Hand-over note after this week's customer visit.

The customer equips police and search teams, building each machine to one team's order, about 40 a year in all. They want a tracked, remotely driven bomb-disposal robot with a camera arm, so that nobody has to walk up to a suspect package.

What the teams need:
- Lift 2.3 kg at full stretch, ahead or to either side on level ground, gripping at least 1 m from the arm's shoulder. Objects are up to 50 mm across.
- Swing the arm 90 degrees each way with the vehicle standing still, and keep the load up if power fails.
- Drive down a 500 mm coach aisle and turn on the spot in an 800 mm passage.
- Straddle a parcel 80 mm high and 150 mm wide without touching it.
- Drive up a 12 degree van ramp and over its crest, and make 0.6 m/s on the flat.
- Two people lift it: 40 kg at most.
- Run two hours at 140 W average on 24 V, and recharge without being opened.
- Work outdoors at IP65, from -32 to +49 °C.
- Show the operator colour pictures ahead, behind and at the grip, also in the dark and after an emergency stop.
- Stop from a button on the robot and from the operator's end. The button is their stock 22 mm type to IEC 60947-5-1, which clamps a panel 1 to 6 mm thick.
- Work where radio is forbidden.

The maker is a small machine shop used to plate and bar. Its gear hob cuts only plain cylindrical teeth; anything else has to come from a gear maker.

**Design reasoning**

## What the loads come to

I count about 35.3 kg for the robot, so 37.6 kg with a parcel in the jaws. Three cases govern:

- **Arm level at full stretch.** This sets the shoulder and the side stability.
- **Robot standing up on its track units.** This sets the drive that lifts them.
- **Tracks at the limit of grip.** At a friction of 0.8, half the weight on each side needs 0.8 × 18.8 kg × 9.81 × 0.072 m = 10.6 N m per side. With the weight spread evenly, no ramp or turn can ask for more.

## A low hull that can stand up

Two fixed full-length tracks are the obvious layout. To straddle the parcel they would have to hold the belly over 80 mm up all the time, which lifts the shoulder from 231 to at least 295 mm above the floor. That costs stability on every cross slope.

I choose four short tracks that swing about their drive axles. The belly normally rides at 16 mm. With the flippers straight down, each axle stands 113 + 38 = 151 mm up instead of 72, and the belly is at 95 mm, or about 92 when the tips stand between two cleats. With them upright, the robot is short enough to turn in the passage.

Drums set all four tracks 45 mm further out. With the rear ones close to the hull, the tipping edge would lie only 0.18 m from the turret, and 36.8 × 9.81 × 0.18 = 65 N m would stand against the arm's 66. Over the idler studs the robot is 438 mm wide.

## Two motions through one axle

Each track wheel turns on a hollow 30 mm shaft. A 17 mm cross shaft runs through it and carries a flipper arm at each end, so one gearbox lifts a pair.

If one pair takes the whole weight, it needs 37.6 × 9.81 × 0.113 = 42 N m. The drive gives 45, and 60 at peak for the short lift. A clutch slips at 60 N m, so a fall doesn't break the teeth.

One 150 W motor per side drives both wheels by 8 mm pitch roller chain, 1:1. It is rated at 13 N m; I count on 10, and 20 at peak. If one chain takes the whole peak, it pulls 20 / 0.0243 = 820 N. Each chain has a jockey sprocket in a slot to take up wear.

The tracks are rubber, compression-moulded round an endless aramid belt that takes the pull. At 160 a year a simple mould is worth making. Wheels and idlers are turned acetal.

## Plates rather than a tub

A tub milled from solid would start as about 200 × 554 × 123 mm of aluminium, or 37 kg, nearly all of it cut away. Six screwed 6061 plates suit this shop better. The side frames start 20 mm thick, keep 8 mm round the axles and go down to 3 mm between. Cord seals lie inside the rim screws.

## An arm that holds without power

A single straight boom would touch the floor only √(1118² − 231²) = 1,094 mm away. An elbow lets the arm work close in, so there are two tubes, with 490 and 360 mm between joints, and 268 mm from wrist to grip. They lie side by side and fold past one another.

Planetary gearheads alone would need a brake to hold every joint, and the shoulder's 32 mm head gives 7.5 N m where 70 is wanted. A single-start worm after it adds the ratio and locks: all lead angles are under 6 degrees. The turret, shoulder, elbow and wrist motors have spring brakes as well, in case vibration makes a worm creep. The worm's price is efficiency. I count on only a third in stiff, cold grease.

| Joint | Needed | Motor × ratio / 3 |
|---|---|---|
| Shoulder | 66 N m | 7.5 × 28 / 3 = 70 |
| Elbow | 27 N m | 3.7 × 26 / 3 = 32 |
| Wrist | 8 N m | 1.4 × 28 / 3 = 13 |

The shoulder's 66 is 25.2 for the parcel, plus 2.7 kg at 0.49 m, 1.7 kg at 0.85 m and 1.5 kg at 0.95 m; these masses are estimates. The turret's 25 N m compares with 66 × sin 12° = 14 N m on a cross slope.

The worms are case-hardened 16MnCr5, made in the shop. The bronze wheels wrap round them, which the shop's hob can't cut, so they are bought hobbed.

Each output flange has four M6 screws at 9 kN. With a friction of 0.15 they hold 4 × 9,000 × 0.15 × 0.0177 = 95 N m, barely above the shoulder's 90 peak. So a 6 mm dowel, 22 mm off the axis, can take the peak alone: 90 / 0.022 = 4,100 N, which presses on 8.5 mm of its length with 80 MPa, a third of the hub's yield.

The tubes are 45 mm across. At the bored ends the wall is 1.8 mm, and 90 N m bends it to 90,000 / 2,537 = 35 MPa. Even four times that, at the screws' holes and flats, is about 140 MPa, well under the alloy's yield of about 240.

The turret turns in a crossed-roller bearing that takes the overturning moment in 10 mm of height. A pin in a groove stops the slew, so its cables need no slip ring.

## Gripping and seeing

Two jaws ride on parallel links and open to 64 mm. A lead screw pushes one nut for both, and its M6 thread locks. At 1,100 N on the nut, each closed jaw presses with about 140 N before friction.

There are five colour cameras with white and infrared lamps: two ahead, one behind, one on the elbow and one on the hand.

## Power, stop and leads

Two 24 V, 9 Ah packs hold 432 Wh, or 3.1 hours at 140 W. They slide up behind a flush belly door and charge through a socket in the rear plate.

Both stops open two contactors in series, which cut every motor. Computer, radio and cameras are fed ahead of these contactors and stay on. A fibre socket serves where radio is forbidden. There the main switch is turned only to its first position, which feeds everything but the radio; its knob must be pulled to go further.

The arm's leads run through the hollow joint shafts and tubes and part at a plug in each link hub. Only the endlessly turning gripper has a slip ring.

## Building and servicing it

1. Worm modules, axle carriers and the arm's sections are built on the bench.
2. Motors, tray and battery box go on the belly plate.
3. End plates and side frames are joined on 2 mm blocks, clear of the seal cord, then let straight down onto it.
4. The flipper gearboxes are tightened only now that the sides have lined up the cross shafts.
5. Chains are riveted, the deck with its turret closes the hull, then tracks and arm go on.

In service the batteries come out through the door, a screw in each flipper arm tensions its track, and the arm comes apart section by section.

## Check against the note

| Target | Verdict |
|---|---|
| 2.3 kg at 1 m or more | Reach met, 1,118 mm; elbow and wrist torques met on estimated masses. The shoulder's isn't shown: 70 N m is only 6% over the estimate, so the arm must be weighed and the drive measured cold before release, and a shortfall takes a stronger gear motor. Stability ahead: met with the front flippers laid on the floor, 0.30 m from the turret, where 37.6 × 9.81 × 0.30 = 111 N m stands against 66; on the wheels alone it is only 71. Stability to the side: with the tipping edge 0.20 m from the turret, 37.6 × 9.81 × 0.20 = 74 N m stands against the arm's 66: to be tested |
| 50 mm objects | Met, 64 mm |
| Swing 90° each way | Met, 100°, with the arm raised. At level full stretch the elbow's motor can hangs low enough to strike front flippers that point ahead, so the arm has to be lifted past them |
| Load stays up | Met at the worm joints. The hand's roll has only its 400:1 gearhead: to be tested |
| 500 mm aisle | Met, 438 mm |
| Turn in 800 mm | Met, 695 mm over the tracks when it turns about its middle, flippers and arm upright |
| Straddle 80 × 150 mm | Clearance met, about 92 mm at the lowest on the flippers and 306 mm between the tracks. Their motors have no brakes, so whether they hold that height on the move is to be tested |
| 12° ramp | Pull met: 37.6 × 9.81 × sin 12° × 0.072 / 2 = 2.8 N m a side before rolling losses, against 10. The crest takes 22 mm of the belly's 16, so on its wheels alone it would ground. At the operator's key the controller puts all flippers straight down before a crest, which leaves 92 − 22 = 70 mm. Standing on its flippers: to be tested |
| 0.6 m/s | Met, 0.75 on the belts' flat runs, 0.87 on the wheels |
| 40 kg | Counted and specified at about 35.3 kg: under the limit, to be weighed |
| Two hours, 140 W, 24 V | Met when mild; to be tested at -32 °C |
| Charging closed | Met |
| IP65, -32 to +49 °C | To be tested |
| Pictures | Met ahead and behind. At the grip: missed while a jaw is rolled toward the hand's camera, since the palm then hides it. That camera must move onto the gripper and look in across the jaws, which takes a slip ring with more ways. Its mount, clear of the opening jaws, has still to be worked out, and so has its lead's way past the grip motor, which leaves only 2 mm in the sleeve. The elbow's camera looks along the forearm only when the elbow is well bent |
| Stops, 22 mm button | Panel met, 3 mm thick; circuit to be tested |
| No radio | Met: fibre socket fitted, and the main switch's first position leaves the radio without supply. One signal could set off a charge, so its silence isn't left to a program |

One hazard stays open: with the rear flippers raised, the upper arm can meet a rear track or its idler axle, and only the controller can prevent it. Its limits have to be written, and tried at every flipper angle, before release.

Two trade-offs remain. The needle bearings run on shafts of 54 HRC and lose a quarter of their rating. A robot built lighter than counted would also tip sooner, so each one is weighed, and whatever it lacks of 35.3 kg goes back in as ballast low in the hull.

The model that follows doesn't have the camera on the gripper yet, and this holds up its release; the crest waits for the controller's program, and crest and straddling both wait for the test of standing on the flippers.

design.py (build123d, millimetres) builds the pieces and their assembly, and ends with product, the parts list, where each made piece names the folder of its shop programs. Its other words: bodies: what moves as one, the first standing still; joins: how the copies of a body hold; joints: a tree, each at 0 in the pose drawn; loops: pins that close a linkage; couples: gears, screws, belts and cables; rolls: how it runs on the floor; cables: drawn only; order: each copy with the way it comes from, and how far; show: about six seconds of the product at work; along: threaded on before the wire is fixed; yearly: how many are made in a year; spec: the ratings, loads, sizes and flows of such a product; drives: what moves each axis; tools: tool points with their payload; tolerances: datums, sizes and fits that matter, by piece. Part 1 of 4:

FILE: design.py
"""Tracked search and bomb-disposal robot: four flipper tracks, a turret and a three-section camera arm."""

import math
from collections import namedtuple

from build123d import *


FRONT_LIFT, REAR_LIFT = 15, 45
TURRET_YAW, SHOULDER_LEAN, ELBOW_BEND, WRIST_LIFT, JAW_OPEN = 15, 45, 9, 5, -3

# Hull
HULL_W, HULL_L = 200, 554
AXLE_Y, AXLE_Z = 211.3, 72  # the wheelbase suits chains of whole links
FLOOR_Z, ROOF_Z = 20, 139
BELLY_T, DECK_T, DECK_EDGE, DECK_POCKET = 4, 5, 4, 2.5
DECK_Z = ROOF_Z + DECK_T
WALL, SIDE_WEB, END_WEB, AXLE_BOSS, RIM, END_RIM, LUG = 20, 3, 8, 8, 6, 16, 13
SIDE_L = HULL_L - 2 * WALL
LOW, HIGH = FLOOR_Z - AXLE_Z, ROOF_Z - AXLE_Z
SCREW_IN, CORD_IN, CORD_W, CORD_DEEP = 9, 16, 3.3, 1.9  # groove for a 2.5 cord
SETTING_BLOCK = 2  # the walls stand this far over the belly while they are joined
SIDE_ROW, END_ROW = [82 * k for k in range(-3, 4)], [-72, 0, 72]
RIM_SCREWS = [(s * (HULL_W / 2 - SCREW_IN), y) for s in (1, -1) for y in SIDE_ROW]
RIM_SCREWS += [(x, s * (HULL_L / 2 - SCREW_IN)) for s in (1, -1) for x in END_ROW]
ROWS, END_SCREW_X = (12.5, -12.5), 88
END_SCREWS = [(s * END_SCREW_X, z) for s in (1, -1) for z in ROWS]
FOOT_SCREWS = [(s * x, z) for s in (1, -1) for x in (24, 39) for z in ROWS]
PORT_X, PORT_Z, PORT_THREAD, BEZEL_H = 44, 52, 20, 5
RIM_THREAD, END_THREAD, TENSIONER_THREAD = 9.1, 11.3, 9.5  # tapped depths
SEAL_DEEP, SQUEEZED = 1.15, 0.8  # recess for a 1.5 O-ring; what is left of a flat gasket's thickness
STOP_AT, STOP_HOLE, TETHER_AT, SWITCH_AT, CHARGE_AT, PANEL_THREAD = (-52, 37), 22.3, (-60, -25), (60, -25), (60, 10), 16
STOP_POCKET = (38, 34)  # for the stop button's nut; it thins the plate to within the 1 to 6 that such a button clamps (IEC 60947-5-1)
DECK_POCKETS = [(-76, 76, -250, -176), (-18, 76, -168, -124), (-18, 76, -118, -74), (-18, 76, 40, 170), (-76, -24, 104, 190), (-76, 76, 196, 250)]
END_POCKETS = [(-46, 46, -38, -22), (-23, 23, 22, 53), (-79, -50, -38, 36), (50, 79, -38, 36)]  # round the gearbox's foot
WHIP_AT, VENT_AT = (44, 184), (70, 25)

# Batteries and electronics
BAY_Y, PACK, DOOR_T, GASKET_T, SHEET_T, BOX_H, BOX_LIP = 99, (132, 68, 58), 4, 1, 2, 55, 14
PACK_PLAY, DIVIDER, COAMING, COAMING_H, DOOR, DOOR_PLAY = 0.3, 3, (159, 173), 8, (154, 168), 0.3
WELL = (PACK[0] + 2 * PACK_PLAY, PACK[1] + 2 * PACK_PLAY)
WELLS = [(0, s * (WELL[1] + DIVIDER) / 2) for s in (-1, 1)]
BAY_W, BAY_L, PACK_Z = WELL[0], 2 * WELL[1] + DIVIDER, DOOR_T + SQUEEZED * GASKET_T - BELLY_T
BAY_ROW = 78.5
DOOR_END_SCREWS, BOX_SCREWS = ([(s * x, k * BAY_ROW) for s in (1, -1) for k in (1, -1)] for x in (24, 50))
DOOR_SCREWS = [(s * 71.5, y) for s in (1, -1) for y in (-72, -24, 24, 72)] + DOOR_END_SCREWS
AXIS_BOARD, AXIS_HOLES, BOARD_T, STANDOFF_H = (120, 34), [(-38, 0), (38, 0)], 1.6, 8
POWER_BOARD, POWER_X, PACK_SOCKET_Y = (130, 54), 36, -6
POWER_HOLES = [(s * x, y) for s in (-1, 1) for x, y in ((52, -18), (47, 16))]
GUARD_X, GUARD_L, GUARD_H, GUARD_RELIEF = POWER_X + POWER_BOARD[1] / 2 + 1.5, 128, 28, 2  # a wall of the battery box, between the power board and the chain
CARD_X, CARD_Y, TRAY_Z = 51, -151, 90
UNIT_SCREWS = [(-14, -24), (14, 24)]
COMPUTER_AT, RADIO_AT, CONTROLLER_AT = (-46, -122), (-49, 66), [(-4, -16), (-4, -67)]
CONTROLLER_SCREWS = [(at[0] - y, at[1] + x) for at in CONTROLLER_AT for x, y in UNIT_SCREWS]
BUS_PLUG, AXIS_PLUG, PLUG_X = 10.5, -6, 47.1
POWER_PLUGS = {"right drive": (-58.4, -10), "left drive": (-40.5, -22.5), "hull bus": (-59, -1.5), "arm bus": (-59, 9.5), "computer": (49.4, -4.7), "radio": (61, -0.6),
               "stop": (61, -9), "switch": (61, 7), "charge": (59, 15), "arm cameras": (46, -23.5)}
RAIL_W, RAIL_H, RAIL_SCREWS, UPPER_CARD, FORE_CARD = 9, 10, (-20, 20), 250, 98

# Track drive; z runs outward from the hull's side
DRIVE_Z, DRIVE_FACE, DRIVE_D, DRIVE_L, DRIVE_PCD = 63, 61, 52, 126, 40
BRACKET_T, BRACKET_W, BRACKET_SCREWS = 8, 54, (-22, 0, 22)
CHAIN_PITCH, ROLLER_D, SPROCKET_TEETH, SPROCKET_TIP, TOOTH_T = 8, 5, 19, 26.3, 2.8  # ISO 606 chain 05B
CHAIN_R, LINK_H, CHAIN_W = CHAIN_PITCH / 2 / math.sin(math.pi / SPROCKET_TEETH), 7.1, 8.6  # the width is over the riveted pins
RELIEF_W = 0.8  # each side of a tooth falls away toward its tip, on a radius of one pitch, and leads the chain's plates on (DIN 8196)
RELIEF_H = math.sqrt(CHAIN_PITCH ** 2 - (CHAIN_PITCH - RELIEF_W) ** 2)
SHORT_LINKS, CHAIN_SLACK = (36, 50), 0.3  # left and right; each motor stands this much nearer the front axle than a taut chain would hold it
DRIVE_Y = [round(math.sqrt((CHAIN_PITCH * (n - SPROCKET_TEETH) / 2 - CHAIN_SLACK) ** 2 - (AXLE_Z - DRIVE_Z) ** 2) - AXLE_Y, 1) for n in SHORT_LINKS]
SPROCKET_Z, SPROCKET_L, STRAND = -19.5, 18, 5.5
HUB_SPROCKET, MOTOR_SPROCKET = (30, 40, 5, 17.3), (12, 28, 4, 7.8)  # bore, hub, keyway's width and top
AXLE_OPENING, DRIVE_PILOT = 42, 32.05
# Each chain has a jockey sprocket, clamped in a slot that slants down past the hub sprocket; its travel takes up about 2 % of the chain's length.
JOCKEY_TEETH, JOCKEY_TIP, JOCKEY_HUB, JOCKEY_BEARING = 11, 15.5, 20, (6, 17, 6)
JOCKEY_R = CHAIN_PITCH / 2 / math.sin(math.pi / JOCKEY_TEETH)
SLOT_OFF, SLOT_SLANT, SLOT_TOP, SLOT_ENDS = 42.2, 29, -16, {"Short": 0, "Long": 24}  # from the axle; travel counts from the nearest point
STUD_NECK, STUD_FLATS, STUD_TAIL = 8, 6.3, 11
TENSIONER_T, TENSIONER_HEAD, TENSIONER_HOLES = 4, (36, 10), [(-12, 0), (12, 0)]
TENSIONER_AT, TENSIONER_SEAT = (AXLE_Y - SIDE_ROW[-2], HIGH - RIM - TENSIONER_HEAD[1] / 2), SPROCKET_Z + TENSIONER_T
SHAFT_D, SHAFT_BEARING, SPACER_L, CROSS_D, CROSS_SQUARE = 30, (30, 47, 9), 6.5, 17, 13
NOSE_D, NOSE_Z, SEAT_Z, CARRIER_PCD, CARRIER_RING, WHEEL_PCD = 54, 29, 20.5, 70, 80, 44
NEEDLE_CUP, CROSS_SEAL, CUP_SUNK = (CROSS_D, 23, 14), (CROSS_D, 23, 3), 18

# Corner units
RING_D, RING_T, DRUM_D, DRUM_L, DRUM_WALL = 120, 4, 116, 45, 3
WHEEL_R, IDLER_R, FLIPPER_L = 60, 26, 113
TRACK_Z, TRACK_W, BELT_T, CLEAT_H, CLEATS = 32, 48, 4, 8, 16
WHEEL_TEETH, LUG_R, GUIDE_W, LUG_Z, CARCASS_W, CARCASS_T = 12, 6, 15, 8, 44, 1
WEB_Z, WEB_T, ARM_Z, ARM_T, ARM_POCKET = 35, 6, 57, 8, 5
# Each arm's hub is drawn tight onto a hardened square of the cross shaft, whose flats bear 70 MPa when the clutch slips
ROOT_D, ROOT_L, ROOT_HOLE = 30, 24, CROSS_SQUARE - 0.03
ROOT_Z, SQUARE_L = ARM_Z + ARM_T - ROOT_L, ROOT_L - 0.5
IDLER_BEARING, IDLER_SEAT, IDLER_STUD, SLACKEN, TIGHTEN, ARM_NOSE = (12, 24, 6), 14.5, 8, 12, 3, 17.3

# Worm modules; z is the output axis, the worm lies along x at +y, and the motor is at +x
FRONT_BEARING, BACK_BEARING, SHOULDER_FRONT, SHOULDER_BACK = (25, 37, 7), (20, 32, 7), (25, 47, 8), (20, 42, 8)
# half: of the thread's length; floor: of the far bearing's seat; face: where the motor flange seats
Worm = namedtuple("Worm", "name module d half bearing floor face")
WRIST_WORM = Worm("Wrist worm", 1.5, 18, 11, (10, 22, 6), -21, 32)
WORM = Worm("Worm", 2, 20, 15, (10, 26, 8), -29, 38)
SHOULDER_WORM = Worm("Shoulder worm", 2.5, 24, 19, (10, 30, 9), -33, 44)
# width: of the wheel; corner: the housing's radius; motor: its diameter; screws: half the flange screws' square
# At its rated torque each wheel bears about 400 MPa on the flanks and under 30 MPa of shear at the roots (ISO 14521).
Gearbox = namedtuple("Gearbox", "name worm teeth width cap_r corner front back motor screws")
SMALL = Gearbox("Small", WRIST_WORM, 28, 11, 25, 11, FRONT_BEARING, BACK_BEARING, 28, 18.4)
MEDIUM = Gearbox("Elbow", WORM, 26, 14, 30.5, 15, FRONT_BEARING, BACK_BEARING, 32, 20)
LARGE = Gearbox("Large", WORM, 30, 16, 34.5, 9, FRONT_BEARING, BACK_BEARING, 32, 18.4)
HEAVY = Gearbox("Shoulder", SHOULDER_WORM, 28, 18, 40.5, 24, SHOULDER_FRONT, SHOULDER_BACK, 32, 20)
BACKLASH, WHEEL_BOSS, WHEEL_HUB, HUB_HALF, WHEEL_WEB, WHEEL_HALF = 0.08, 28.5, 33, 8, 6, 9
CLUTCH_RING = (23, 25, 14)
HALF_W, BOX_WALL, REGISTER_D, REGISTER_H, FLANGE_T, FLANGE_D, CAN_FLANGE_D, CAN_FLANGE_W = 23, 3, 40, 2, 5, 58, 63, 56
SHIM_T, TANG, HUB_Z, BEARING_Z, CAP_Z, CROWN_DROP, LEDGE_W = 1, 4, 10, 17, -19, 7, 1
JOINT_SEAL, HEX, SHAFT_BORE, PILOT_D, OUTPUT_D, NECK_Z, OUTPUT_Z = (28, 35, 4), 22, 14, 20, 54, 24, 34
TIGHT, SLIDING, HEX_HOLE = -0.02, 0.02, HEX - 0.04  # N7 and G7 seats; the wheels are pressed on their hexagons
# Four M6 screws, each drawn to 9 kN, hold an output flange with 95 N m by friction; the pilot and the dowel in its reamed hole bear as much again.
OUTPUT_SCREWS, OUTPUT_HOLE, OUTPUT_HEAD = [(x, y) for x in (-12.5, 12.5) for y in (-12.5, 12.5)], 6.4, 10.8
PILOT_L, STOP_R, TABLE_PIN_R = 5, 22, 17.5
TAIL_SCREWS = [(x, y) for x in (-12, 12) for y in (-12, 12)]
ENCODER_T, ENCODER_PLUG = 4, (16, 55)
COVER_T, COVER_GASKET, DUCT_W, DUCT_L, LOOP_Z = 9.5, 0.5, 5.4, 14, -28.5
BIG_MOTOR, FLIPPER_MOTOR, WRIST_MOTOR, ROLL_MOTOR, GRIP_MOTOR = (32, 135), (32, 97), (28, 104), (28, 78), (28, 72)  # diameter, length
MOTOR_FACES, SOCKET_L = {32: (26, 16), 28: (23, 14)}, 10  # screw circle and pilot of each gearhead
FOOT, FOOT_T, FOOT_SHIM, CROSS_PIN_Z, STOP_DEEP = (92, 39), 8, 0.5, 28, 5
TAIL = HULL_L / 2 - END_WEB - FOOT_SHIM - FOOT_T - AXLE_Y
BASE_SCREWS = [(x, y) for x in (-29, 29) for y in (-29, 29)]
SOLE_SCREWS = [(x, z) for x in (-28, 29) for z in (16.5, -16.5)]

# Turret and arm
TURRET_Y, TABLE_D, TABLE_H, TABLE_SUNK, POST_X, POST_Y = -20, 100, 23, 7, -5, 7
RING_BEARING, TURRET_SEAL, BASE_D, BASE_PCD = (45, 70, 10), (50, 58, 4), 96, 82
TABLE_Z = ROOF_Z + 1 - RING_BEARING[2]
# The deck is the presser flange of the bearing's outer ring: a gauged shim leaves this gap over the base before the screws are drawn up
RING_SHIM, PRESSER_GAP, RING_LEDGE = 0.3, 0.1, 61
BASE_Z, BASE_SPIGOT, BASE_SPIGOT_H = TABLE_Z - OUTPUT_Z + HALF_W, 67, 3
BASE_H, BASE_GROOVE_Z = ROOF_Z - PRESSER_GAP - BASE_Z, HALF_W - BASE_SPIGOT_H - 0.3
DAM, DAM_SUNK, DAM_PLAY = (61, 66, 3), 0.5, 0.5  # keeps water on the deck off the seal, in a greased labyrinth under the turntable
TABLE_SCREWS, TABLE_DOWELS = [(x, y) for x in (-33.5, 33.5) for y in (-28, 28)], [(-41, 0), (41, 0)]
UPPER_L, FORE_L, TUBE_D = 490, 360, 45
TUBE_SEAT, CAP_SPIGOT = 41.4, 40.9  # each end of a tube is bored true for its spigot
TUBE_WALL, SOCKET_D, TUBE_HOLE, FLAT_DEEP, FLAT_L = 2, 41, 4.2, 0.5, 9  # each sealing screw's head lies on a flat
SPIGOT_D, HUB_D, HUB_BACK, HUB_FRONT, HUB_FLAT, HUB_SEAT, SPIGOT_L = TUBE_SEAT - 0.04, 50, 27, 30, 18, 8, 32
LINK_Z = OUTPUT_Z + HUB_FLAT
SEAT_ANGLE, SEAT_OUT, SEAT_ASIDE, SEAT_L, SEAT_PILOT = 60, 70, 25, 50, 30  # where the upper arm meets the elbow housing
SEAT_SCREWS = [(x, y) for x in (-17.5, 17.5) for y in (-20.5, 20.5)]
UPPER_TUBE = UPPER_L - HUB_FRONT - SEAT_OUT - FLANGE_T
FORE_TUBE = FORE_L - HUB_FRONT - WRIST_WORM.face - FLANGE_T
CAN_D, CAN_L, CAN_THREAD = 50, 140, 47
LEAD_WAY, ELBOW_WAY = (11.5, 0, 16), (8, 0, 22)  # x, y and diameter of the leads' way in the wrist's and the elbow's spigot
HUB_BORE, HUB_FLOOR, JOINT_PLUG, JOINT_PLUG_Z = 17, -15, (12, 22), 16
# Travel of each output, as the link's angle in its module. The shoulder reaches its ends only over the hull's sides;
# the computer keeps the arm and the shoulder's motor can off deck, tracks and antenna, which plain ranges don't say
TRAVEL = {"turret": (-100, 100), "shoulder": (-200, 20), "elbow": (-130, 60), "wrist": (80, 280)}

# Hand; z runs from the wrist axis to the jaws
BLOCK_AXIS, BLOCK_NOSE, BLOCK_W, BLOCK_NECK, BLOCK_SEAT, POD_Z = 48, 27, 50, 38, 11.5, 8
POD_D, POD_L, POD_HEAD, POD_THREAD, CAMERA_D, CAMERA_L, LAMP_D = 32, 45, 16, 12, 15, 30, 22
STALK_D, STALK_L = 19, 35  # brings the hand's camera forward, so that it sees the grip past sleeve and palm
LOOKOUT_AT, LOOKOUT_Z, LOOKOUT_NOSE, LOOKOUT_SCREWS = (-4, 22), 18, 16, [(-4, -9), (-4, 9)]  # the elbow's camera
BARREL_BACK, BARREL_D, SLIP_RING = -61, 44, (12, 33, 28)  # the roll motor overhangs behind the wrist
MOUNT_Z, MOUNT_T, ROLL_BEARING_Z, BARREL_END, SLEEVE_Z, PALM_Z = 18, 8, 60, 80, 83, 167
SLEEVE_D, SLEEVE_BORE, PALM_D, PALM_SPIGOT, PALM_FLOOR, PALM_H, PALM_W = 36, 32, 72, 9, 11, 42, 22
SLEEVE_L = PALM_Z + PALM_SPIGOT - SLEEVE_Z
# Each jaw rides on a driven link and a guide link, and so stays parallel; they open to 64
PIVOT_D, PIVOT_TIGHT, PIVOT_FREE, PIVOT_Y, PIVOT_Z, GUIDE_AT = 4, 3.97, 4.03, 20, 23, (-2, 10)
LINK_L, LINK_T, LEVER, NOSE_R, JAW_SHUT, JAW_WIDE, NUT_L = 45, 12, 12.5, 3, -9, 34, 14
JAW_T, JAW_FORK, PAD_T, PAD_L = 18, 5, 2, 30
JAW_WEB, JAW_RELIEF = 5, 2  # the web between a jaw's cheeks ends in a blunt land, short of where its slanted back would feather out
JAW_MIDDLE = (JAW_SHUT + JAW_WIDE) / 2

DOWEL_D, DOWEL_TIGHT, DOWEL_FREE, HEAD_BORE, HEAD_SUNK = 6, 5.97, 6.1, 9.5, 5.2  # dowels with their holes, and holes for M5 cap heads
DOWEL_FIT, SPRING_PIN_HOLE, TABLE_PIN_L = 6.02, 6.05, 14
CLEAR = {3: 3.4, 4: 4.5, 5: 5.5, 6: 6.6}
PITCH = {3: 0.5, 4: 0.7, 5: 0.8, 6: 1, 8: 1.25}
UP, DOWN = (Align.CENTER, Align.CENTER, Align.MIN), (Align.CENTER, Align.CENTER, Align.MAX)


# ---------------------------------------------------------------- sketches and features that many pieces share
def polar(r, angle):
    return r * math.cos(math.radians(angle)), r * math.sin(math.radians(angle))


def circle_of(d, count, start=0):
    return [polar(d / 2, start + 360 * k / count) for k in range(count)]


def above(z):
    return Plane.XY.offset(z)


def below(z):
    """A face that looks down; y runs the other way on it."""
    return Plane((0, 0, z), (1, 0, 0), (0, 0, -1))


def flipped(spots):
    return [(x, -y) for x, y in spots]


def shifted(spots, by):
    return [(x + by[0], y + by[1]) for x, y in spots]


def radial(r, angle, z):
    return Plane((*polar(r, angle), z), (0, 0, 1), (*polar(1, angle), 0))


def half_section(*corners):
    """The outline of a turned piece from corners (r, z) or (r, z, chamfer)."""
    points = []
    for k, corner in enumerate(corners):
        here = Vector(corner[:2])
        if len(corner) == 2:
            points.append(here)
        else:
            for other in (corners[k - 1], corners[(k + 1) % len(corners)]):
                points.append(here + (Vector(other[:2]) - here).normalized() * corner[2])
    return Plane.XZ * Face(Wire.make_polygon(points))


def rounded(*corners):
    """A flat outline from corners (x, y) or (x, y, radius), anticlockwise."""
    with BuildSketch() as outline:
        Polygon(*[c[:2] for c in corners], align=None)
        for x, y, radius in (c for c in corners if len(c) == 3):
            fillet(outline.vertices().sort_by_distance((x, y))[0], radius)
    return outline.sketch


def pear(big, small, length):
    """Two circles and their tangents."""
    angle = math.degrees(math.acos((big - small) / length))
    (x0, y0), (x1, y1) = polar(big, angle), polar(small, angle)
    with BuildSketch() as outline:
        with BuildLine():
            ThreePointArc((x0, y0), (-big, 0), (x0, -y0))
            Line((x0, -y0), (length + x1, -y1))
            ThreePointArc((length + x1, -y1), (length + small, 0), (length + x1, y1))
            Line((length + x1, y1), (x0, y0))
        make_face()
    return outline.sketch


def drill(face, spots, d, depth):
    with Locations(face), Locations(*spots):
        Cylinder(d / 2, depth, align=DOWN, mode=Mode.SUBTRACT)


def tap(face, spots, size, depth, spare=3):
    """Blind threads, drilled some pitches deeper."""
    drill(face, spots, size - PITCH[size], depth + spare * PITCH[size])
    drill(face, spots, size, depth)


def countersink(face, spots, size, depth):
    """Clearance holes for ISO 10642 heads."""
    drill(face, spots, CLEAR[size], depth)
    with Locations(face), Locations(*spots):
        Cone(size / 2, 1.12 * size, 0.62 * size, align=DOWN, mode=Mode.SUBTRACT)


def seat(face, d, depth, lead=0.5):
    """A bore with a lead-in."""
    with Locations(face):
        Cylinder(d / 2, depth, align=DOWN, mode=Mode.SUBTRACT)
        Cone(d / 2 - lead, d / 2 + lead, 2 * lead, align=DOWN, mode=Mode.SUBTRACT)


def ring(bore, outside, width, edge=0):
    broken = (edge,) if edge else ()
    with BuildPart() as part:
        revolve(half_section((bore / 2, 0, *broken), (outside / 2, 0, *broken), (outside / 2, width, *broken), (bore / 2, width, *broken)))
    return part.part


CENTRE = [(0, 0)]


def screw_flats(d, spots):
    """Holes (angle, z) in a tube's wall, each in a flat for its sealing screw."""
    for angle, z in spots:
        with Locations(radial(d / 2 - FLAT_DEEP, angle, z)):
            Box(FLAT_L, d / 2, 1, align=UP, mode=Mode.SUBTRACT)
        drill(radial(d / 2, angle, z), CENTRE, TUBE_HOLE, 4)


# ---------------------------------------------------------------- hull: six screwed plates in place of one billet tub
def wall_pocket(half, top_lugs, bottom_lugs):
    """The hollow of a wall, with lugs (x, width, depth) that stand in from its rims."""
    corners = [(-half, LOW + RIM, 7)]
    for x, w, deep in bottom_lugs:
        corners += [(x - w / 2 - 7, LOW + RIM, 7), (x - w / 2, LOW + deep, 4), (x + w / 2, LOW + deep, 4), (x + w / 2 + 7, LOW + RIM, 7)]
    corners += [(half, LOW + RIM, 7), (half, HIGH - RIM, 7)]
    for x, w, deep in reversed(top_lugs):
        corners += [(x + w / 2 + 7, HIGH - RIM, 7), (x + w / 2, HIGH - deep, 4), (x - w / 2, HIGH - deep, 4), (x - w / 2 - 7, HIGH - RIM, 7)]
    return rounded(*corners, (-half, HIGH - RIM, 7))


RIM_FACES = [Plane((0, y, -SCREW_IN), (1, 0, 0), (0, s, 0)) for y, s in ((HIGH, 1), (LOW, -1))]
SIDE_ENDS = [Plane((s * SIDE_L / 2, 0, END_SCREW_X - HULL_W / 2), (0, 1, 0), (s, 0, 0)) for s in (1, -1)]


def rim_threads(row):
    for face in RIM_FACES:
        tap(face, [(x, 0) for x in row], 4, RIM_THREAD)


TENSIONER_BOSSES = [(s * (AXLE_Y - TENSIONER_AT[0]), TENSIONER_AT[1]) for s in (-1, 1)]
TENSIONER_SCREWS = [spot for boss in TENSIONER_BOSSES for spot in shifted(TENSIONER_HOLES, boss)]


def make_side_frame():
    lugs, (boss_w, boss_h) = [(x, 10, LUG) for x in SIDE_ROW[1:-1]], TENSIONER_HEAD
    top_lugs = [(lugs[0][0], boss_w, RIM + boss_h), *lugs[1:-1], (lugs[-1][0], boss_w, RIM + boss_h)]
    sill, lintel = LOW + LUG + 1, HIGH - RIM - boss_h - 1
    with BuildPart() as part:
        with Locations((0, (LOW + HIGH) / 2)):
            Box(SIDE_L, HIGH - LOW, WALL, align=DOWN)
        extrude(above(TENSIONER_SEAT) * wall_pocket(SIDE_L / 2 - END_RIM, lugs[1:-1], lugs), -WALL, mode=Mode.SUBTRACT)
        extrude(above(-AXLE_BOSS) * wall_pocket(SIDE_L / 2 - END_RIM, top_lugs, lugs), -WALL, mode=Mode.SUBTRACT)
        with BuildSketch(above(-SIDE_WEB)) as thin:
            add(wall_pocket(136, lugs[1:-1], lugs[1:-1]))
            with Locations((142, (sill + lintel) / 2), (-142, (sill + lintel) / 2)):
                RectangleRounded(56, lintel - sill, 7)
        extrude(thin.sketch, -WALL, mode=Mode.SUBTRACT)
        for s in (1, -1):
            axle = Plane((s * AXLE_Y, 0, 0))
            seat(axle, NOSE_D, 4.1)
            drill(axle, CENTRE, AXLE_OPENING, AXLE_BOSS)
            tap(axle, circle_of(CARRIER_PCD, 6), 4, 10)
        for face in SIDE_ENDS:
            tap(face, [(z, 0) for z in ROWS], 5, END_THREAD)
        rim_threads(SIDE_ROW)
        tap(below(TENSIONER_SEAT), flipped(TENSIONER_SCREWS), 5, TENSIONER_THREAD)
    return part.part


def end_plate(ports, holes=()):
    half, sill = HULL_W / 2 - WALL, PORT_Z - 15
    left = [(-24, HIGH - LUG, 7), (-24, sill, 7), (-half, sill, 7)] if len(ports) == 2 else [(-half, HIGH - LUG, 7)]
    hollow = rounded((-half, LOW + LUG, 7), (half, LOW + LUG, 7), (half, sill, 7), (24, sill, 7), (24, HIGH - LUG, 7), *left)
    with BuildPart() as part:
        with Locations((0, (LOW + HIGH) / 2)):
            Box(HULL_W, HIGH - LOW, WALL, align=DOWN)
        extrude(above(-END_WEB) * hollow, -WALL, mode=Mode.SUBTRACT)
        for x0, x1, z0, z1 in END_POCKETS[: 2 if holes else 4]:
            extrude(above(-SIDE_WEB) * rounded((x0, z0, 7), (x1, z0, 7), (x1, z1, 7), (x0, z1, 7)), -END_WEB, mode=Mode.SUBTRACT)
        drill(Plane.XY, END_SCREWS + FOOT_SCREWS, CLEAR[5], WALL)
        drill(Plane.XY, ports, PORT_THREAD, WALL)
        drill(Plane.XY, ports, PORT_THREAD + 4, SEAL_DEEP)
        for spot, d in holes:
            drill(Plane.XY, [spot], d, WALL)
        rim_threads(END_ROW)
    return part.part


def make_front_plate():
    return end_plate([(PORT_X, PORT_Z), (-PORT_X, PORT_Z)])


def make_rear_plate():
    with BuildPart() as part:
        add(end_plate([(PORT_X, PORT_Z)], [(STOP_AT, STOP_HOLE)] + [(at, PANEL_THREAD) for at in (TETHER_AT, SWITCH_AT, CHARGE_AT)]))  # IEC 60947-5-1 panel hole; M16 x 1
        with BuildSketch(above(-SIDE_WEB)), Locations(STOP_AT):
            RectangleRounded(*STOP_POCKET, 7)
        extrude(amount=-END_WEB, mode=Mode.SUBTRACT)
    return part.part


def cord_outline(width):
    with BuildSketch() as outline:
        for grow, mode in ((width, Mode.ADD), (-width, Mode.SUBTRACT)):
            RectangleRounded(HULL_W - 2 * CORD_IN + grow, HULL_L - 2 * CORD_IN + grow, 6 + grow / 2, mode=mode)
    return outline.sketch


def make_deck():
    turret = (0, TURRET_Y)
    with BuildPart() as part:
        with BuildSketch():
            RectangleRounded(HULL_W, HULL_L, 5)
        extrude(amount=DECK_T)
        fillet(part.edges().group_by(Axis.Z)[-1], DECK_EDGE)
        extrude(cord_outline(CORD_W), CORD_DEEP, mode=Mode.SUBTRACT)
        for x0, x1, y0, y1 in DECK_POCKETS:
            extrude(rounded((x0, y0, 9), (x1, y0, 9), (x1, y1, 9), (x0, y1, 9)), DECK_POCKET, mode=Mode.SUBTRACT)
        seat(Plane((*turret, DECK_T)), TURRET_SEAL[1], DECK_T)
        drill(below(0), flipped([turret]), RING_BEARING[1] + 0.1, 1 + RING_SHIM)
        add(Pos(*turret, DECK_T - DAM_SUNK) * ring(DAM[0] - 0.6, DAM[1] + 0.1, DAM_SUNK), mode=Mode.SUBTRACT)
        screws = RIM_SCREWS + shifted(circle_of(BASE_PCD, 8, 22.5), turret) + shifted(UNIT_SCREWS, COMPUTER_AT) + shifted(UNIT_SCREWS, RADIO_AT)
        countersink(above(DECK_T), screws, 4, DECK_T)
        drill(above(DECK_T), [WHIP_AT], 10, DECK_T)  # M10 x 1
        drill(above(DECK_T), [VENT_AT], 12, DECK_T)  # M12 x 1.5
    return part.part


BRACKET_SPOTS = [(s * (DRIVE_FACE + BRACKET_T / 2), y + dy) for s, y in zip((1, -1), DRIVE_Y) for dy in BRACKET_SCREWS]
TRAY_SCREWS = [spot for k, spot in enumerate(BRACKET_SPOTS) if k % 3 != 1]


def make_belly_plate():  # the door lies flush in a raised coaming, which has a well for each pack
    with BuildPart() as part:
        with BuildSketch():
            RectangleRounded(HULL_W, HULL_L, 5)
        extrude(amount=-BELLY_T)
        fillet(part.edges().group_by(Axis.Z)[0], 3)
        with BuildSketch(), Locations((0, BAY_Y)):
            RectangleRounded(*COAMING, 10)
        extrude(amount=COAMING_H)
        with BuildSketch(above(PACK_Z)), Locations((0, BAY_Y)):
            RectangleRounded(DOOR[0] + 2 * DOOR_PLAY, DOOR[1] + 2 * DOOR_PLAY, 8)
        extrude(amount=-2 * BELLY_T, mode=Mode.SUBTRACT)
        with BuildSketch(), Locations(*shifted(WELLS, (0, BAY_Y))):
            RectangleRounded(*WELL, 7)
        extrude(amount=COAMING_H, mode=Mode.SUBTRACT)
        sill = part.faces().filter_by(Plane.XY).filter_by_position(Axis.Z, PACK_Z - 0.1, PACK_Z + 0.1)[0]
        chamfer([edge for mouth in sill.inner_wires() for edge in mouth.edges()], 1)
        extrude(cord_outline(CORD_W), -CORD_DEEP, mode=Mode.SUBTRACT)
        screws = RIM_SCREWS + BRACKET_SPOTS + CONTROLLER_SCREWS
        countersink(below(-BELLY_T), flipped(screws), 4, BELLY_T)
        drill(above(COAMING_H), shifted(DOOR_SCREWS + BOX_SCREWS, (0, BAY_Y)), 4, COAMING_H)
    return part.part


def make_battery_door():
    with BuildPart() as part:
        with BuildSketch():
            RectangleRounded(*DOOR, 8)
        extrude(amount=DOOR_T)
        countersink(above(DOOR_T), DOOR_SCREWS, 4, DOOR_T)
    return part.part


def make_door_gasket():
    with BuildPart() as part:
        with BuildSketch():
            RectangleRounded(*DOOR, 8)
        extrude(amount=GASKET_T)
        drill(above(GASKET_T), DOOR_SCREWS, CLEAR[4], GASKET_T)
    return part.part


POWER_POSTS = [(POWER_X - y, x) for x, y in POWER_HOLES]
DOCKS, DOCK_SCREWS, DOCK_HOLE = shifted(WELLS, (-14, 0)), [(0, -20), (0, 20)], (17, 25)
BOX_POSTS = POWER_POSTS + [spot for dock in DOCKS for spot in shifted(DOCK_SCREWS, dock)]
DOCK_W, DOCK_LEADS, PACK_PLUG, BLADE, POLES = 16, 9.2, (9, 17, 8), (6, 1.5), [(0, -3.6), (0, 3.6)]  # minus and plus, at the XT60's pitch
BOX_NOTCH, NOTCH_DEEP = (-52, -28, 63), 7  # its two sides and its end; the turret's motor lies in it


def make_battery_box():
    inner, outer, t = BAY_L / 2, BAY_L / 2 + SHEET_T, SHEET_T
    top = [(outer + BOX_LIP, 0), (outer + BOX_LIP, t), (outer, t, t), (outer, BOX_H, 2 * t)]
    under = [(inner, BOX_H - t, t), (inner, 0, 2 * t)]
    other = lambda corners: [(-c[0], *c[1:]) for c in reversed(corners)]
    root, crest = GUARD_X - t - GUARD_RELIEF, BOX_H + GUARD_H
    guard = [(root, BOX_H - t), (GUARD_X + t, BOX_H - t, 2 * t), (GUARD_X + t, crest), (GUARD_X, crest), (GUARD_X, BOX_H, t), (root, BOX_H)]
    with BuildPart() as part:
        extrude(Plane.YZ * rounded(*top, *other(top), *other(under), *under), BAY_W / 2 + 2, both=True)
        drill(above(t), BOX_SCREWS + DOOR_END_SCREWS, CLEAR[4], t)
        drill(above(BOX_H), BOX_POSTS, 4.2, t)
        with Locations(above(BOX_H)), Locations(*DOCKS):
            Box(*DOCK_HOLE, t, align=DOWN, mode=Mode.SUBTRACT)
        with Locations((root, 0, BOX_H)):
            Box(BOX_LIP, GUARD_L + 2 * GUARD_RELIEF, t, align=(Align.MIN, Align.CENTER, Align.MAX), mode=Mode.SUBTRACT)
        extrude(Plane.XZ * rounded(*guard), GUARD_L / 2, both=True)
        left, right, end = BOX_NOTCH
        extrude(above(BOX_H) * rounded((left, -outer), (right, -outer), (right, end), (left, end)), -NOTCH_DEEP, mode=Mode.SUBTRACT)
    return part.part


def make_battery_pad():  # the door squeezes it by over a quarter
    with BuildPart() as part:
        with BuildSketch():
            RectangleRounded(12, 96, 2)
        extrude(amount=3)
    return part.part


CARD_POSTS = [(s * CARD_X, CARD_Y + x) for s in (1, -1) for x, _ in AXIS_HOLES]


def make_card_tray():
    edge = DRIVE_FACE + BRACKET_T
    with BuildPart() as part:
        extrude(rounded((-edge, -195, 4), (-38, -195, 4), (-38, -162, 4), (38, -162, 4), (38, -195, 4), (edge, -195, 4), (edge, -60, 4), (-edge, -60, 4)), SHEET_T)
        drill(above(SHEET_T), TRAY_SCREWS, CLEAR[3], SHEET_T)
        drill(above(SHEET_T), CARD_POSTS, 4.2, SHEET_T)
    return part.part


def make_camera_bezel():
    r = PORT_THREAD / 2
    with BuildPart() as part:
        revolve(half_section((CAMERA_D / 2 + 0.05, -16), (r, -16, 0.7), (r, -2), (r - 0.7, -2), (r - 0.7, 0), (15, 0), (15, BEZEL_H, 0.8),
                             (LAMP_D / 2 + 0.05, BEZEL_H, 0.3), (LAMP_D / 2 + 0.05, BEZEL_H - 3), (CAMERA_D / 2 + 0.05, BEZEL_H - 3, 0.3)))
        Box(26.5, 26.5, 40, mode=Mode.INTERSECT)
    return part.part


# ---------------------------------------------------------------- track drive
def make_motor_bracket():
    low, high = FLOOR_Z - DRIVE_Z, TRAY_Z - DRIVE_Z
    with BuildPart() as part:
        with Locations((0, (low + high) / 2)):
            Box(BRACKET_W, high - low, BRACKET_T, align=UP)
        seat(below(0), DRIVE_PILOT, BRACKET_T)
        countersink(above(BRACKET_T), circle_of(DRIVE_PCD, 4, 45), 4, BRACKET_T)
        tap(Plane((0, low, BRACKET_T / 2), (1, 0, 0), (0, -1, 0)), [(x, 0) for x in BRACKET_SCREWS], 4, 9.5)
        tap(Plane((0, high, BRACKET_T / 2), (1, 0, 0), (0, 1, 0)), [(x, 0) for x in BRACKET_SCREWS if x], 3, 5)
    return part.part


def toothed_disc(pitch=CHAIN_R, tip=SPROCKET_TIP, teeth=SPROCKET_TEETH, flank=25):
    side, land, foot = TOOTH_T / 2, TOOTH_T / 2 - RELIEF_W, tip - RELIEF_H
    with BuildSketch() as gap:
        with BuildLine():
            x, y = polar(ROLLER_D / 2 + 0.05, 90 + flank)
            ThreePointArc((x, y), (-ROLLER_D / 2 - 0.05, 0), (x, -y))
            dx, dy = polar(4, flank)
            Polyline((x, -y), (x + dx, -y - dy), (x + dx, y + dy), (x, y))
        make_face()
    with BuildPart() as part:
        with BuildSketch(Plane.XZ):
            with BuildLine():
                Polyline((foot, -side), (0, -side), (0, side), (foot, side))
                RadiusArc((foot, side), (tip, land), CHAIN_PITCH)
                Line((tip, land), (tip, -land))
                RadiusArc((tip, -land), (foot, -side), CHAIN_PITCH)
            make_face()
        revolve()
        with BuildSketch(), PolarLocations(pitch, teeth):
            add(gap.sketch)
        extrude(amount=TOOTH_T, both=True, mode=Mode.SUBTRACT)
    return part.part


def sprocket(bore, hub, key, key_top, strands):
    h = SPROCKET_L / 2
    with BuildPart() as part:
        Cylinder(hub / 2, SPROCKET_L)
        for z in strands:
            add(Pos(0, 0, z) * toothed_disc())
        revolve(half_section((0, -h), (bore / 2 + 0.5, -h), (bore / 2, 0.5 - h), (bore / 2, h - 0.5), (bore / 2 + 0.5, h), (0, h)), mode=Mode.SUBTRACT)
        Box(key_top, key, SPROCKET_L, align=(Align.MIN, Align.CENTER, Align.CENTER), mode=Mode.SUBTRACT)  # DIN 6885 keyway
    return part.part


def make_hub_sprocket():
    return sprocket(*HUB_SPROCKET, [STRAND])


def make_motor_sprocket():
    return sprocket(*MOTOR_SPROCKET, [STRAND, -STRAND])


def make_jockey_sprocket():  # its bearing is pressed in against a lip
    bore, h, r = (JOCKEY_BEARING[1] + TIGHT / 2) / 2, JOCKEY_BEARING[2] / 2, JOCKEY_HUB / 2
    with BuildPart() as part:
        add(toothed_disc(JOCKEY_R, JOCKEY_TIP, JOCKEY_TEETH, 30))
        Cylinder(r, TOOTH_T, mode=Mode.SUBTRACT)
        revolve(half_section((bore, -h, 0.3), (r, -h), (r, h + 1), (bore - 1, h + 1), (bore - 1, h), (bore, h)))
    return part.part


JOCKEY_CLIP_Z = STRAND + JOCKEY_BEARING[2] / 2


def make_jockey_stud():  # its flats slide in the tensioner's slot, and keep it from turning under the nut
    r, seat_z, clip, neck = JOCKEY_BEARING[0] / 2, STRAND - JOCKEY_BEARING[2] / 2, JOCKEY_CLIP_Z, 0.3 - TENSIONER_T
    with BuildPart() as part:
        revolve(half_section((0, -STUD_TAIL), (r, -STUD_TAIL, 0.6), (r, neck), (STUD_NECK / 2, neck), (STUD_NECK / 2, 0), (7, 0), (7, seat_z - 0.6), (4.2, seat_z - 0.6), (4.2, seat_z),
                             (r, seat_z), (r, clip), (2.85, clip), (2.85, clip + 0.8), (r, clip + 0.8), (r, clip + 2, 0.4), (0, clip + 2)))  # DIN 471 groove
        with Locations((0, STUD_FLATS / 2 + 1), (0, -STUD_FLATS / 2 - 1)):
            Box(STUD_NECK, 2, TENSIONER_T, align=DOWN, mode=Mode.SUBTRACT)
    return part.part


def on_slot(travel, aside=0):
    """A place by a tensioner's slot: from the axle toward the hull's middle, and up."""
    return shifted([polar(SLOT_OFF + aside, SLOT_SLANT)], polar(travel, SLOT_SLANT - 90))[0]


def chain_tensioner(end):  # the chain's thrust pushes its head up against the side frame's rim
    (x, y), (w, h) = TENSIONER_AT, TENSIONER_HEAD
    with BuildPart() as part:
        with BuildSketch():
            add(rounded((x + w / 2, y + h / 2, 2), (x - w / 2, y + h / 2, 2), (*on_slot(SLOT_TOP - 5, -11), 10), (*on_slot(end + 8, -11), 7),
                        (*on_slot(end + 8, 3.5), 8), (x + w / 2, y - h / 2, 10)))
            with Locations(on_slot((SLOT_TOP + end) / 2)):
                SlotCenterToCenter(end - SLOT_TOP + 3, STUD_FLATS + 0.3, rotation=SLOT_SLANT - 90, mode=Mode.SUBTRACT)
        extrude(amount=TENSIONER_T)
        drill(above(TENSIONER_T), shifted(TENSIONER_HOLES, TENSIONER_AT), CLEAR[5], TENSIONER_T)
    return part.part


def make_chain_tensioner():
    return chain_tensioner(SLOT_ENDS["Long"])


def make_short_chain_tensioner():  # its slot ends before the jockey meets the left motor's sprocket
    return chain_tensioner(SLOT_ENDS["Short"])


def make_tensioner_packer():  # sets a short chain's tensioner on the inner side of its chain
    with BuildPart() as part:
        with BuildSketch():
            RectangleRounded(*TENSIONER_HEAD, 2)
        extrude(amount=TENSIONER_T)
        drill(above(TENSIONER_T), TENSIONER_HOLES, CLEAR[5], TENSIONER_T)
    return part.part


def carrier(out):
    r, bore = NOSE_D / 2, SHAFT_BEARING[1] / 2
    with BuildPart() as part:
        revolve(half_section((bore, -4, 0.5), (r - 0.06, -4, 0.5), (r - 0.06, 0), (RING_D / 2, 0), (RING_D / 2, RING_T, 0.5), (r, RING_T),
                             (r, NOSE_Z + out, 0.5), (21, NOSE_Z + out, 0.5), (21, SEAT_Z + out), (bore, SEAT_Z + out)))
        drill(above(RING_T), circle_of(CARRIER_PCD, 6), CLEAR[4], RING_T)
        with BuildSketch():
            Circle(CARRIER_RING / 2 + 1.7)  # the O-ring lies outside the screws, whose holes open into the hull
            Circle(CARRIER_RING / 2 - 0.5, mode=Mode.SUBTRACT)
        extrude(amount=SEAL_DEEP, mode=Mode.SUBTRACT)
    return part.part


def make_axle_carrier():
    return carrier(DRUM_L)


def make_drum():
    r = DRUM_D / 2
    with BuildPart() as part:
        revolve(half_section((NOSE_D / 2 + 0.1, 0, 0.5), (r, 0, 0.5), (r, DRUM_L, 0.5), (r - 2, DRUM_L), (r - 2, DRUM_WALL), (NOSE_D / 2 + 0.1, DRUM_WALL)))
        drill(above(DRUM_WALL), circle_of(CARRIER_PCD, 6), CLEAR[4], DRUM_WALL)
    return part.part


def drive_shaft(out):
    r, clip, end = SHAFT_D / 2, SPROCKET_Z - SPROCKET_L / 2, ROOT_Z - 1 + out
    with BuildPart() as part:
        revolve(half_section((9.5, clip - 4.5), (r, clip - 4.5, 0.8), (r, clip - 1.6), (14.3, clip - 1.6), (14.3, clip), (r, clip),  # DIN 471 groove
                             (r, SEAT_Z + out), (16, SEAT_Z + out, 0.3), (16, WEB_Z - 5 + out), (27, WEB_Z - 5 + out, 0.5), (27, WEB_Z + out, 0.5),
                             (15.95, WEB_Z + out), (15.95, end, 0.8), (11.5, end, 0.5), (11.5, end - CUP_SUNK), (9.5, end - CUP_SUNK)))
        drill(above(WEB_Z + out), circle_of(WHEEL_PCD, 6), 4, 5)
        with BuildSketch(radial(r, 0, SPROCKET_Z)):
            SlotOverall(14, 5)
        extrude(amount=-3, mode=Mode.SUBTRACT)
    return part.part


def make_drive_shaft():
    return drive_shaft(DRUM_L)


def make_short_shaft_spacer():
    return ring(SHAFT_D + 0.2, 34, SPACER_L)


def make_long_shaft_spacer():
    return ring(SHAFT_D + 0.2, 34, SPACER_L + DRUM_L)


def make_long_bore_spacer():
    return ring(43, SHAFT_BEARING[1] - 0.2, SPACER_L + DRUM_L)


def make_track_wheel():
    h, web, rim = TRACK_W / 2, WEB_Z - TRACK_Z, WHEEL_R - 9
    with BuildPart() as part:
        revolve(half_section((16, web, 0.5), (rim, web), (rim, -h, 0.5), (WHEEL_R, -h), (WHEEL_R, h), (rim, h, 0.5), (rim, web + WEB_T), (16, web + WEB_T)))
        for face in (above(h), below(-h)):
            drill(face, circle_of(2 * WHEEL_R, WHEEL_TEETH, 180 / WHEEL_TEETH), 2 * LUG_R + 1, h - GUIDE_W / 2)
        drill(above(web + WEB_T), circle_of(WHEEL_PCD, 6), CLEAR[4], WEB_T)
    return part.part


def make_wheel_clamp_ring():
    with BuildPart() as part:
        Cylinder(27.5, SHEET_T, align=UP)
        drill(above(SHEET_T), CENTRE, 33, SHEET_T)
        drill(above(SHEET_T), circle_of(WHEEL_PCD, 6), CLEAR[4], SHEET_T)
    return part.part


def cleat_places():
    """Evenly spaced along the belt's middle line, with x pointing outward."""
    big, small = WHEEL_R + BELT_T / 2, IDLER_R + BELT_T / 2
    leave = math.acos((big - small) / FLIPPER_L)
    wrap, run = big * (math.pi - leave), FLIPPER_L * math.sin(leave)
    half = wrap + run + small * leave
    places = []
    for k in range(CLEATS // 2):
        s = (2 * k + 1) * half / CLEATS
        if s < wrap:
            centre, r, angle, on = 0, big, math.pi - s / big, 0
        elif s < wrap + run:
            centre, r, angle, on = 0, big, leave, s - wrap
        else:
            centre, r, angle, on = FLIPPER_L, small, (half - s) / small, 0
        places += [Pos(centre, 0) * Rot(0, 0, side * math.degrees(angle)) * Pos(r, -side * on) for side in (1, -1)]
    return places


def lug_row(side):
    """Drive lugs stand under the cleats, in turn left and right of the wheels' ridge"""
    with BuildSketch() as row:
        with Locations(*[p for k, p in enumerate(cleat_places()) if (k % 4 in (0, 3)) == (side > 0)]), Locations((-BELT_T / 2, 0)):
            Circle(LUG_R)
    return row.sketch


def track_carcass():  # it lies on the belt's middle line and takes the pull
    outer, inner = (BELT_T + CARCASS_T) / 2, (BELT_T - CARCASS_T) / 2
    with BuildPart() as part:
        with BuildSketch():
            add(pear(WHEEL_R + outer, IDLER_R + outer, FLIPPER_L))
            add(pear(WHEEL_R + inner, IDLER_R + inner, FLIPPER_L), mode=Mode.SUBTRACT)
        extrude(amount=CARCASS_W / 2, both=True)
    return part.part


def make_track():
    t = BELT_T / 2
    cleat = rounded((0, -9), (t + CLEAT_H, -6, 1.5), (t + CLEAT_H, 6, 1.5), (0, 9))
    with BuildPart() as part:
        with BuildSketch():
            add(pear(WHEEL_R + BELT_T, IDLER_R + BELT_T, FLIPPER_L))
            add(pear(WHEEL_R, IDLER_R, FLIPPER_L), mode=Mode.SUBTRACT)
            with Locations(*cleat_places()):
                add(cleat)
        extrude(amount=TRACK_W / 2, both=True)
        for side in (1, -1):
            extrude(above(side * LUG_Z) * lug_row(side), side * (TRACK_W / 2 - LUG_Z))
            with Locations(*cleat_places()), Locations((0, 0, side * TRACK_W / 2)):
                Cylinder(1.5, TRACK_W - CARCASS_W + 1, mode=Mode.SUBTRACT)  # left by the pins that hold the carcass in the mould
        add(track_carcass(), mode=Mode.SUBTRACT)
    return part.part


def make_tip_idler():
    h, g, r, bore = TRACK_W / 2, GUIDE_W / 2, IDLER_R - LUG_R, IDLER_BEARING[1] / 2 - 0.04
    with BuildPart() as part:
        revolve(half_section((bore, -h, 0.5), (r, -h, 0.5), (r, -g), (IDLER_R, -g, 1), (IDLER_R, g, 1), (r, g), (r, h, 0.5), (bore, h, 0.5),
                             (bore, IDLER_SEAT), (10.5, IDLER_SEAT), (10.5, -IDLER_SEAT), (bore, -IDLER_SEAT)))
    return part.part


COLLAR_Z = ARM_Z - TRACK_Z
STUD_Z, STUD_END = COLLAR_Z + ARM_T - 0.3, COLLAR_Z + ARM_T + 9


def make_idler_axle():  # its collar bears on the arm and shields the outer bearing; its neck slides in the arm's slot
    r, outer = IDLER_BEARING[0] / 2, IDLER_SEAT + IDLER_BEARING[2]
    clip, stud = -outer - 0.1, IDLER_STUD / 2
    with BuildPart() as part:
        revolve(half_section((0, clip - 3), (r, clip - 3, 0.5), (r, clip - 1.1), (r - 0.25, clip - 1.1), (r - 0.25, clip), (r, clip),  # DIN 471 groove
                             (r, outer), (7.5, outer), (7.5, outer + 0.5), (11.7, outer + 0.5, 0.3), (11.7, COLLAR_Z, 0.3), (r, COLLAR_Z), (r, STUD_Z, 0.3),
                             (stud, STUD_Z), (stud, STUD_END, 0.8), (0, STUD_END)))
        drill(radial(r, 0, COLLAR_Z + ARM_T / 2), CENTRE, 4, 2 * r)
    return part.part

def make_flipper_arm():
    with BuildPart() as part:
        with BuildSketch():
            add(pear(38, 18, FLIPPER_L))
            with Locations((FLIPPER_L + ARM_NOSE + 5, 0)):
                Rectangle(10, 20, mode=Mode.SUBTRACT)
        extrude(amount=ARM_T)
        fillet(part.edges().group_by(Axis.Z)[-1], 2)
        extrude(Pos(42, 0, ARM_T) * pear(24, 17, 31), -ARM_POCKET, mode=Mode.SUBTRACT)
        with BuildSketch():
            SlotArc(Edge.make_circle(26, start_angle=75, end_angle=285), 16)
        extrude(amount=ARM_POCKET, mode=Mode.SUBTRACT)
        Cylinder(ROOT_D / 2, ROOT_L - ARM_T, align=DOWN)
        Box(ROOT_HOLE, ROOT_HOLE, 2 * ROOT_L, mode=Mode.SUBTRACT)
        with BuildSketch(), Locations((FLIPPER_L + (TIGHTEN - SLACKEN) / 2, 0)):
            SlotCenterToCenter(TIGHTEN + SLACKEN, IDLER_BEARING[0] + 0.1)
        extrude(amount=ARM_T, mode=Mode.SUBTRACT)
        drill(radial(FLIPPER_L + ARM_NOSE, 0, ARM_T / 2), CENTRE, CLEAR[4], ARM_NOSE)  # for the screw that draws the idler out and tensions the track
    return part.part


def cross_shaft(out, stock=0):  # on its 54 HRC a needle cup keeps three quarters of its rating, ten times the load
    end = HULL_W / 2 + ROOT_Z + out + SQUARE_L
    with BuildPart() as part:
        revolve(half_section((0, -end), (CROSS_D / 2, -end, 2.5), (CROSS_D / 2, end, 2.5), (0, end)))
        for face in (above(end), below(-end)):
            with Locations(face), PolarLocations(CROSS_SQUARE / 2 + stock + 2, 4):
                Box(4, CROSS_D, SQUARE_L, align=DOWN, mode=Mode.SUBTRACT)
            tap(face, CENTRE, 6, 12)
        drill(radial(CROSS_D / 2, 0, CROSS_PIN_Z), CENTRE, 6, CROSS_D)
    return part.part


def make_cross_shaft():
    return cross_shaft(DRUM_L)


# ---------------------------------------------------------------- worm modules
def pitch_r(size):
    return size.worm.module * size.teeth / 2


def worm_y(size):
    return pitch_r(size) + size.worm.d / 2


def ledge_z(size):
    """The shoulder that the bearing cap is pressed onto, clear of the worm."""
    return -HUB_Z - 2 * size.worm.module + 1


def edge_r(size):
    return 3 if size is SMALL else 1.5


def channel_z(size):
    return -size.worm.bearing[1] / 2 - 1


def duct_z(size):
    return -(size.motor + DUCT_W) / 2


def flange_screws(size):
    return [(s * size.screws, k * size.screws) for s in (-1, 1) for k in (-1, 1)]


def encoder_screws(size):
    return circle_of(size.back[1] + 6.6, 2)


def box_outline(size):
    h, face, top = size.cap_r + BOX_WALL, size.worm.face, worm_y(size) + HALF_W
    crown = [(face - 10, top, 3), (face - 19, top - CROWN_DROP, 9), (-h, top - CROWN_DROP, 9)] if size is LARGE else [(-h, top, 9)]
    return rounded((-h, -h, size.corner), (face, -h, size.corner), (face, top), *crown)


def channel_top(size):
    return worm_y(size) + HALF_W - 6 - (CROWN_DROP if size is LARGE else 0)


def cover_screws(size):
    h, face, low, high = size.cap_r + BOX_WALL, size.worm.face, round(polar(size.cap_r + 3.5, 45)[0]), worm_y(size) + 11
    return [(-low, -low), (face - h + low, -low), (face - 6.5, high), (7.5 - h, channel_top(size) - 3)]


def cover_room(size):
    """The hollow of a side cover: over the encoder and the cable channel."""
    end, top = size.worm.face - 14, channel_top(size)
    with BuildSketch() as room:
        Circle(size.cap_r - 2)
        add(rounded((-15, 0), (end, 0), (end, top, 5), (-15, top, 5)))
    return room.sketch


def motor_face(size):
    """Where the motor flange seats; its x points to the cover's side."""
    return Plane((size.worm.face, worm_y(size), 0), (0, 0, -1), (1, 0, 0))


def duct(face, spot, depth, length=DUCT_L, width=DUCT_W):
    """An oval way for leads that lie side by side."""
    with BuildSketch() as oval, Locations(spot):
        SlotOverall(length, width, rotation=90)
    extrude(face * oval.sketch, -depth, mode=Mode.SUBTRACT)


def housing(size, outline, travel=None):
    a, worm, face = worm_y(size), size.worm, motor_face(size)
    with BuildPart() as part:
        extrude(outline, HALF_W, both=True)
        fillet(part.edges().group_by(Axis.Z)[-1], edge_r(size))
        seat(below(-HALF_W), 2 * size.cap_r, HALF_W + ledge_z(size))
        drill(below(-HALF_W), CENTRE, 2 * (size.cap_r - LEDGE_W), HALF_W + HUB_Z)
        seat(below(HUB_Z), size.front[1] + TIGHT, BEARING_Z - HUB_Z + 0.1)
        drill(above(HALF_W), CENTRE, JOINT_SEAL[1], HALF_W)
        register = REGISTER_H + 0.3  # the flange's spigot bears on the worm's bearing alone
        drill(face, CENTRE, REGISTER_D, register)
        seat(face.offset(-register), worm.bearing[1] + SLIDING, worm.face - register - worm.floor, 0.3)
        drill(face, CENTRE, 18, worm.face - worm.floor + 1)
        tap(face, flange_screws(size), 3, 5.8)
        duct(face, (-duct_z(size), 0), 18)
        low, end, top = size.cap_r + 2, worm.face - 14, channel_top(size)
        channel = rounded((-14, low, 3.5), (end - 13, low), (end - 7, a - 6, 3.5), (end, a - 6, 3.5), (end, a + 6, 3.5), (end - 9, top, 3.5), (-14, top, 3.5))
        extrude(above(channel_z(size)) * channel, -HALF_W, mode=Mode.SUBTRACT)
        tap(below(-HALF_W), flipped(cover_screws(size)), 3, 7.5)
        if travel:  # the stop pin's groove ends two degrees past the controller's limits
            with BuildSketch(above(HALF_W)):
                SlotArc(Edge.make_circle(STOP_R, start_angle=travel[0] + 178, end_angle=travel[1] + 182), DOWEL_D + 0.4)
            extrude(amount=-STOP_DEEP, mode=Mode.SUBTRACT)
    return part.part


def pocket_z(size):
    return size.worm.bearing[1] / 2 + 2


def lighten(size, low):
    left, right, top = 1 - size.cap_r, size.worm.face - 10, channel_top(size) + 2
    extrude(above(pocket_z(size)) * rounded((left, low, 7), (right, low, 7), (right - 6, top, 7), (left, top, 7)), HALF_W, mode=Mode.SUBTRACT)
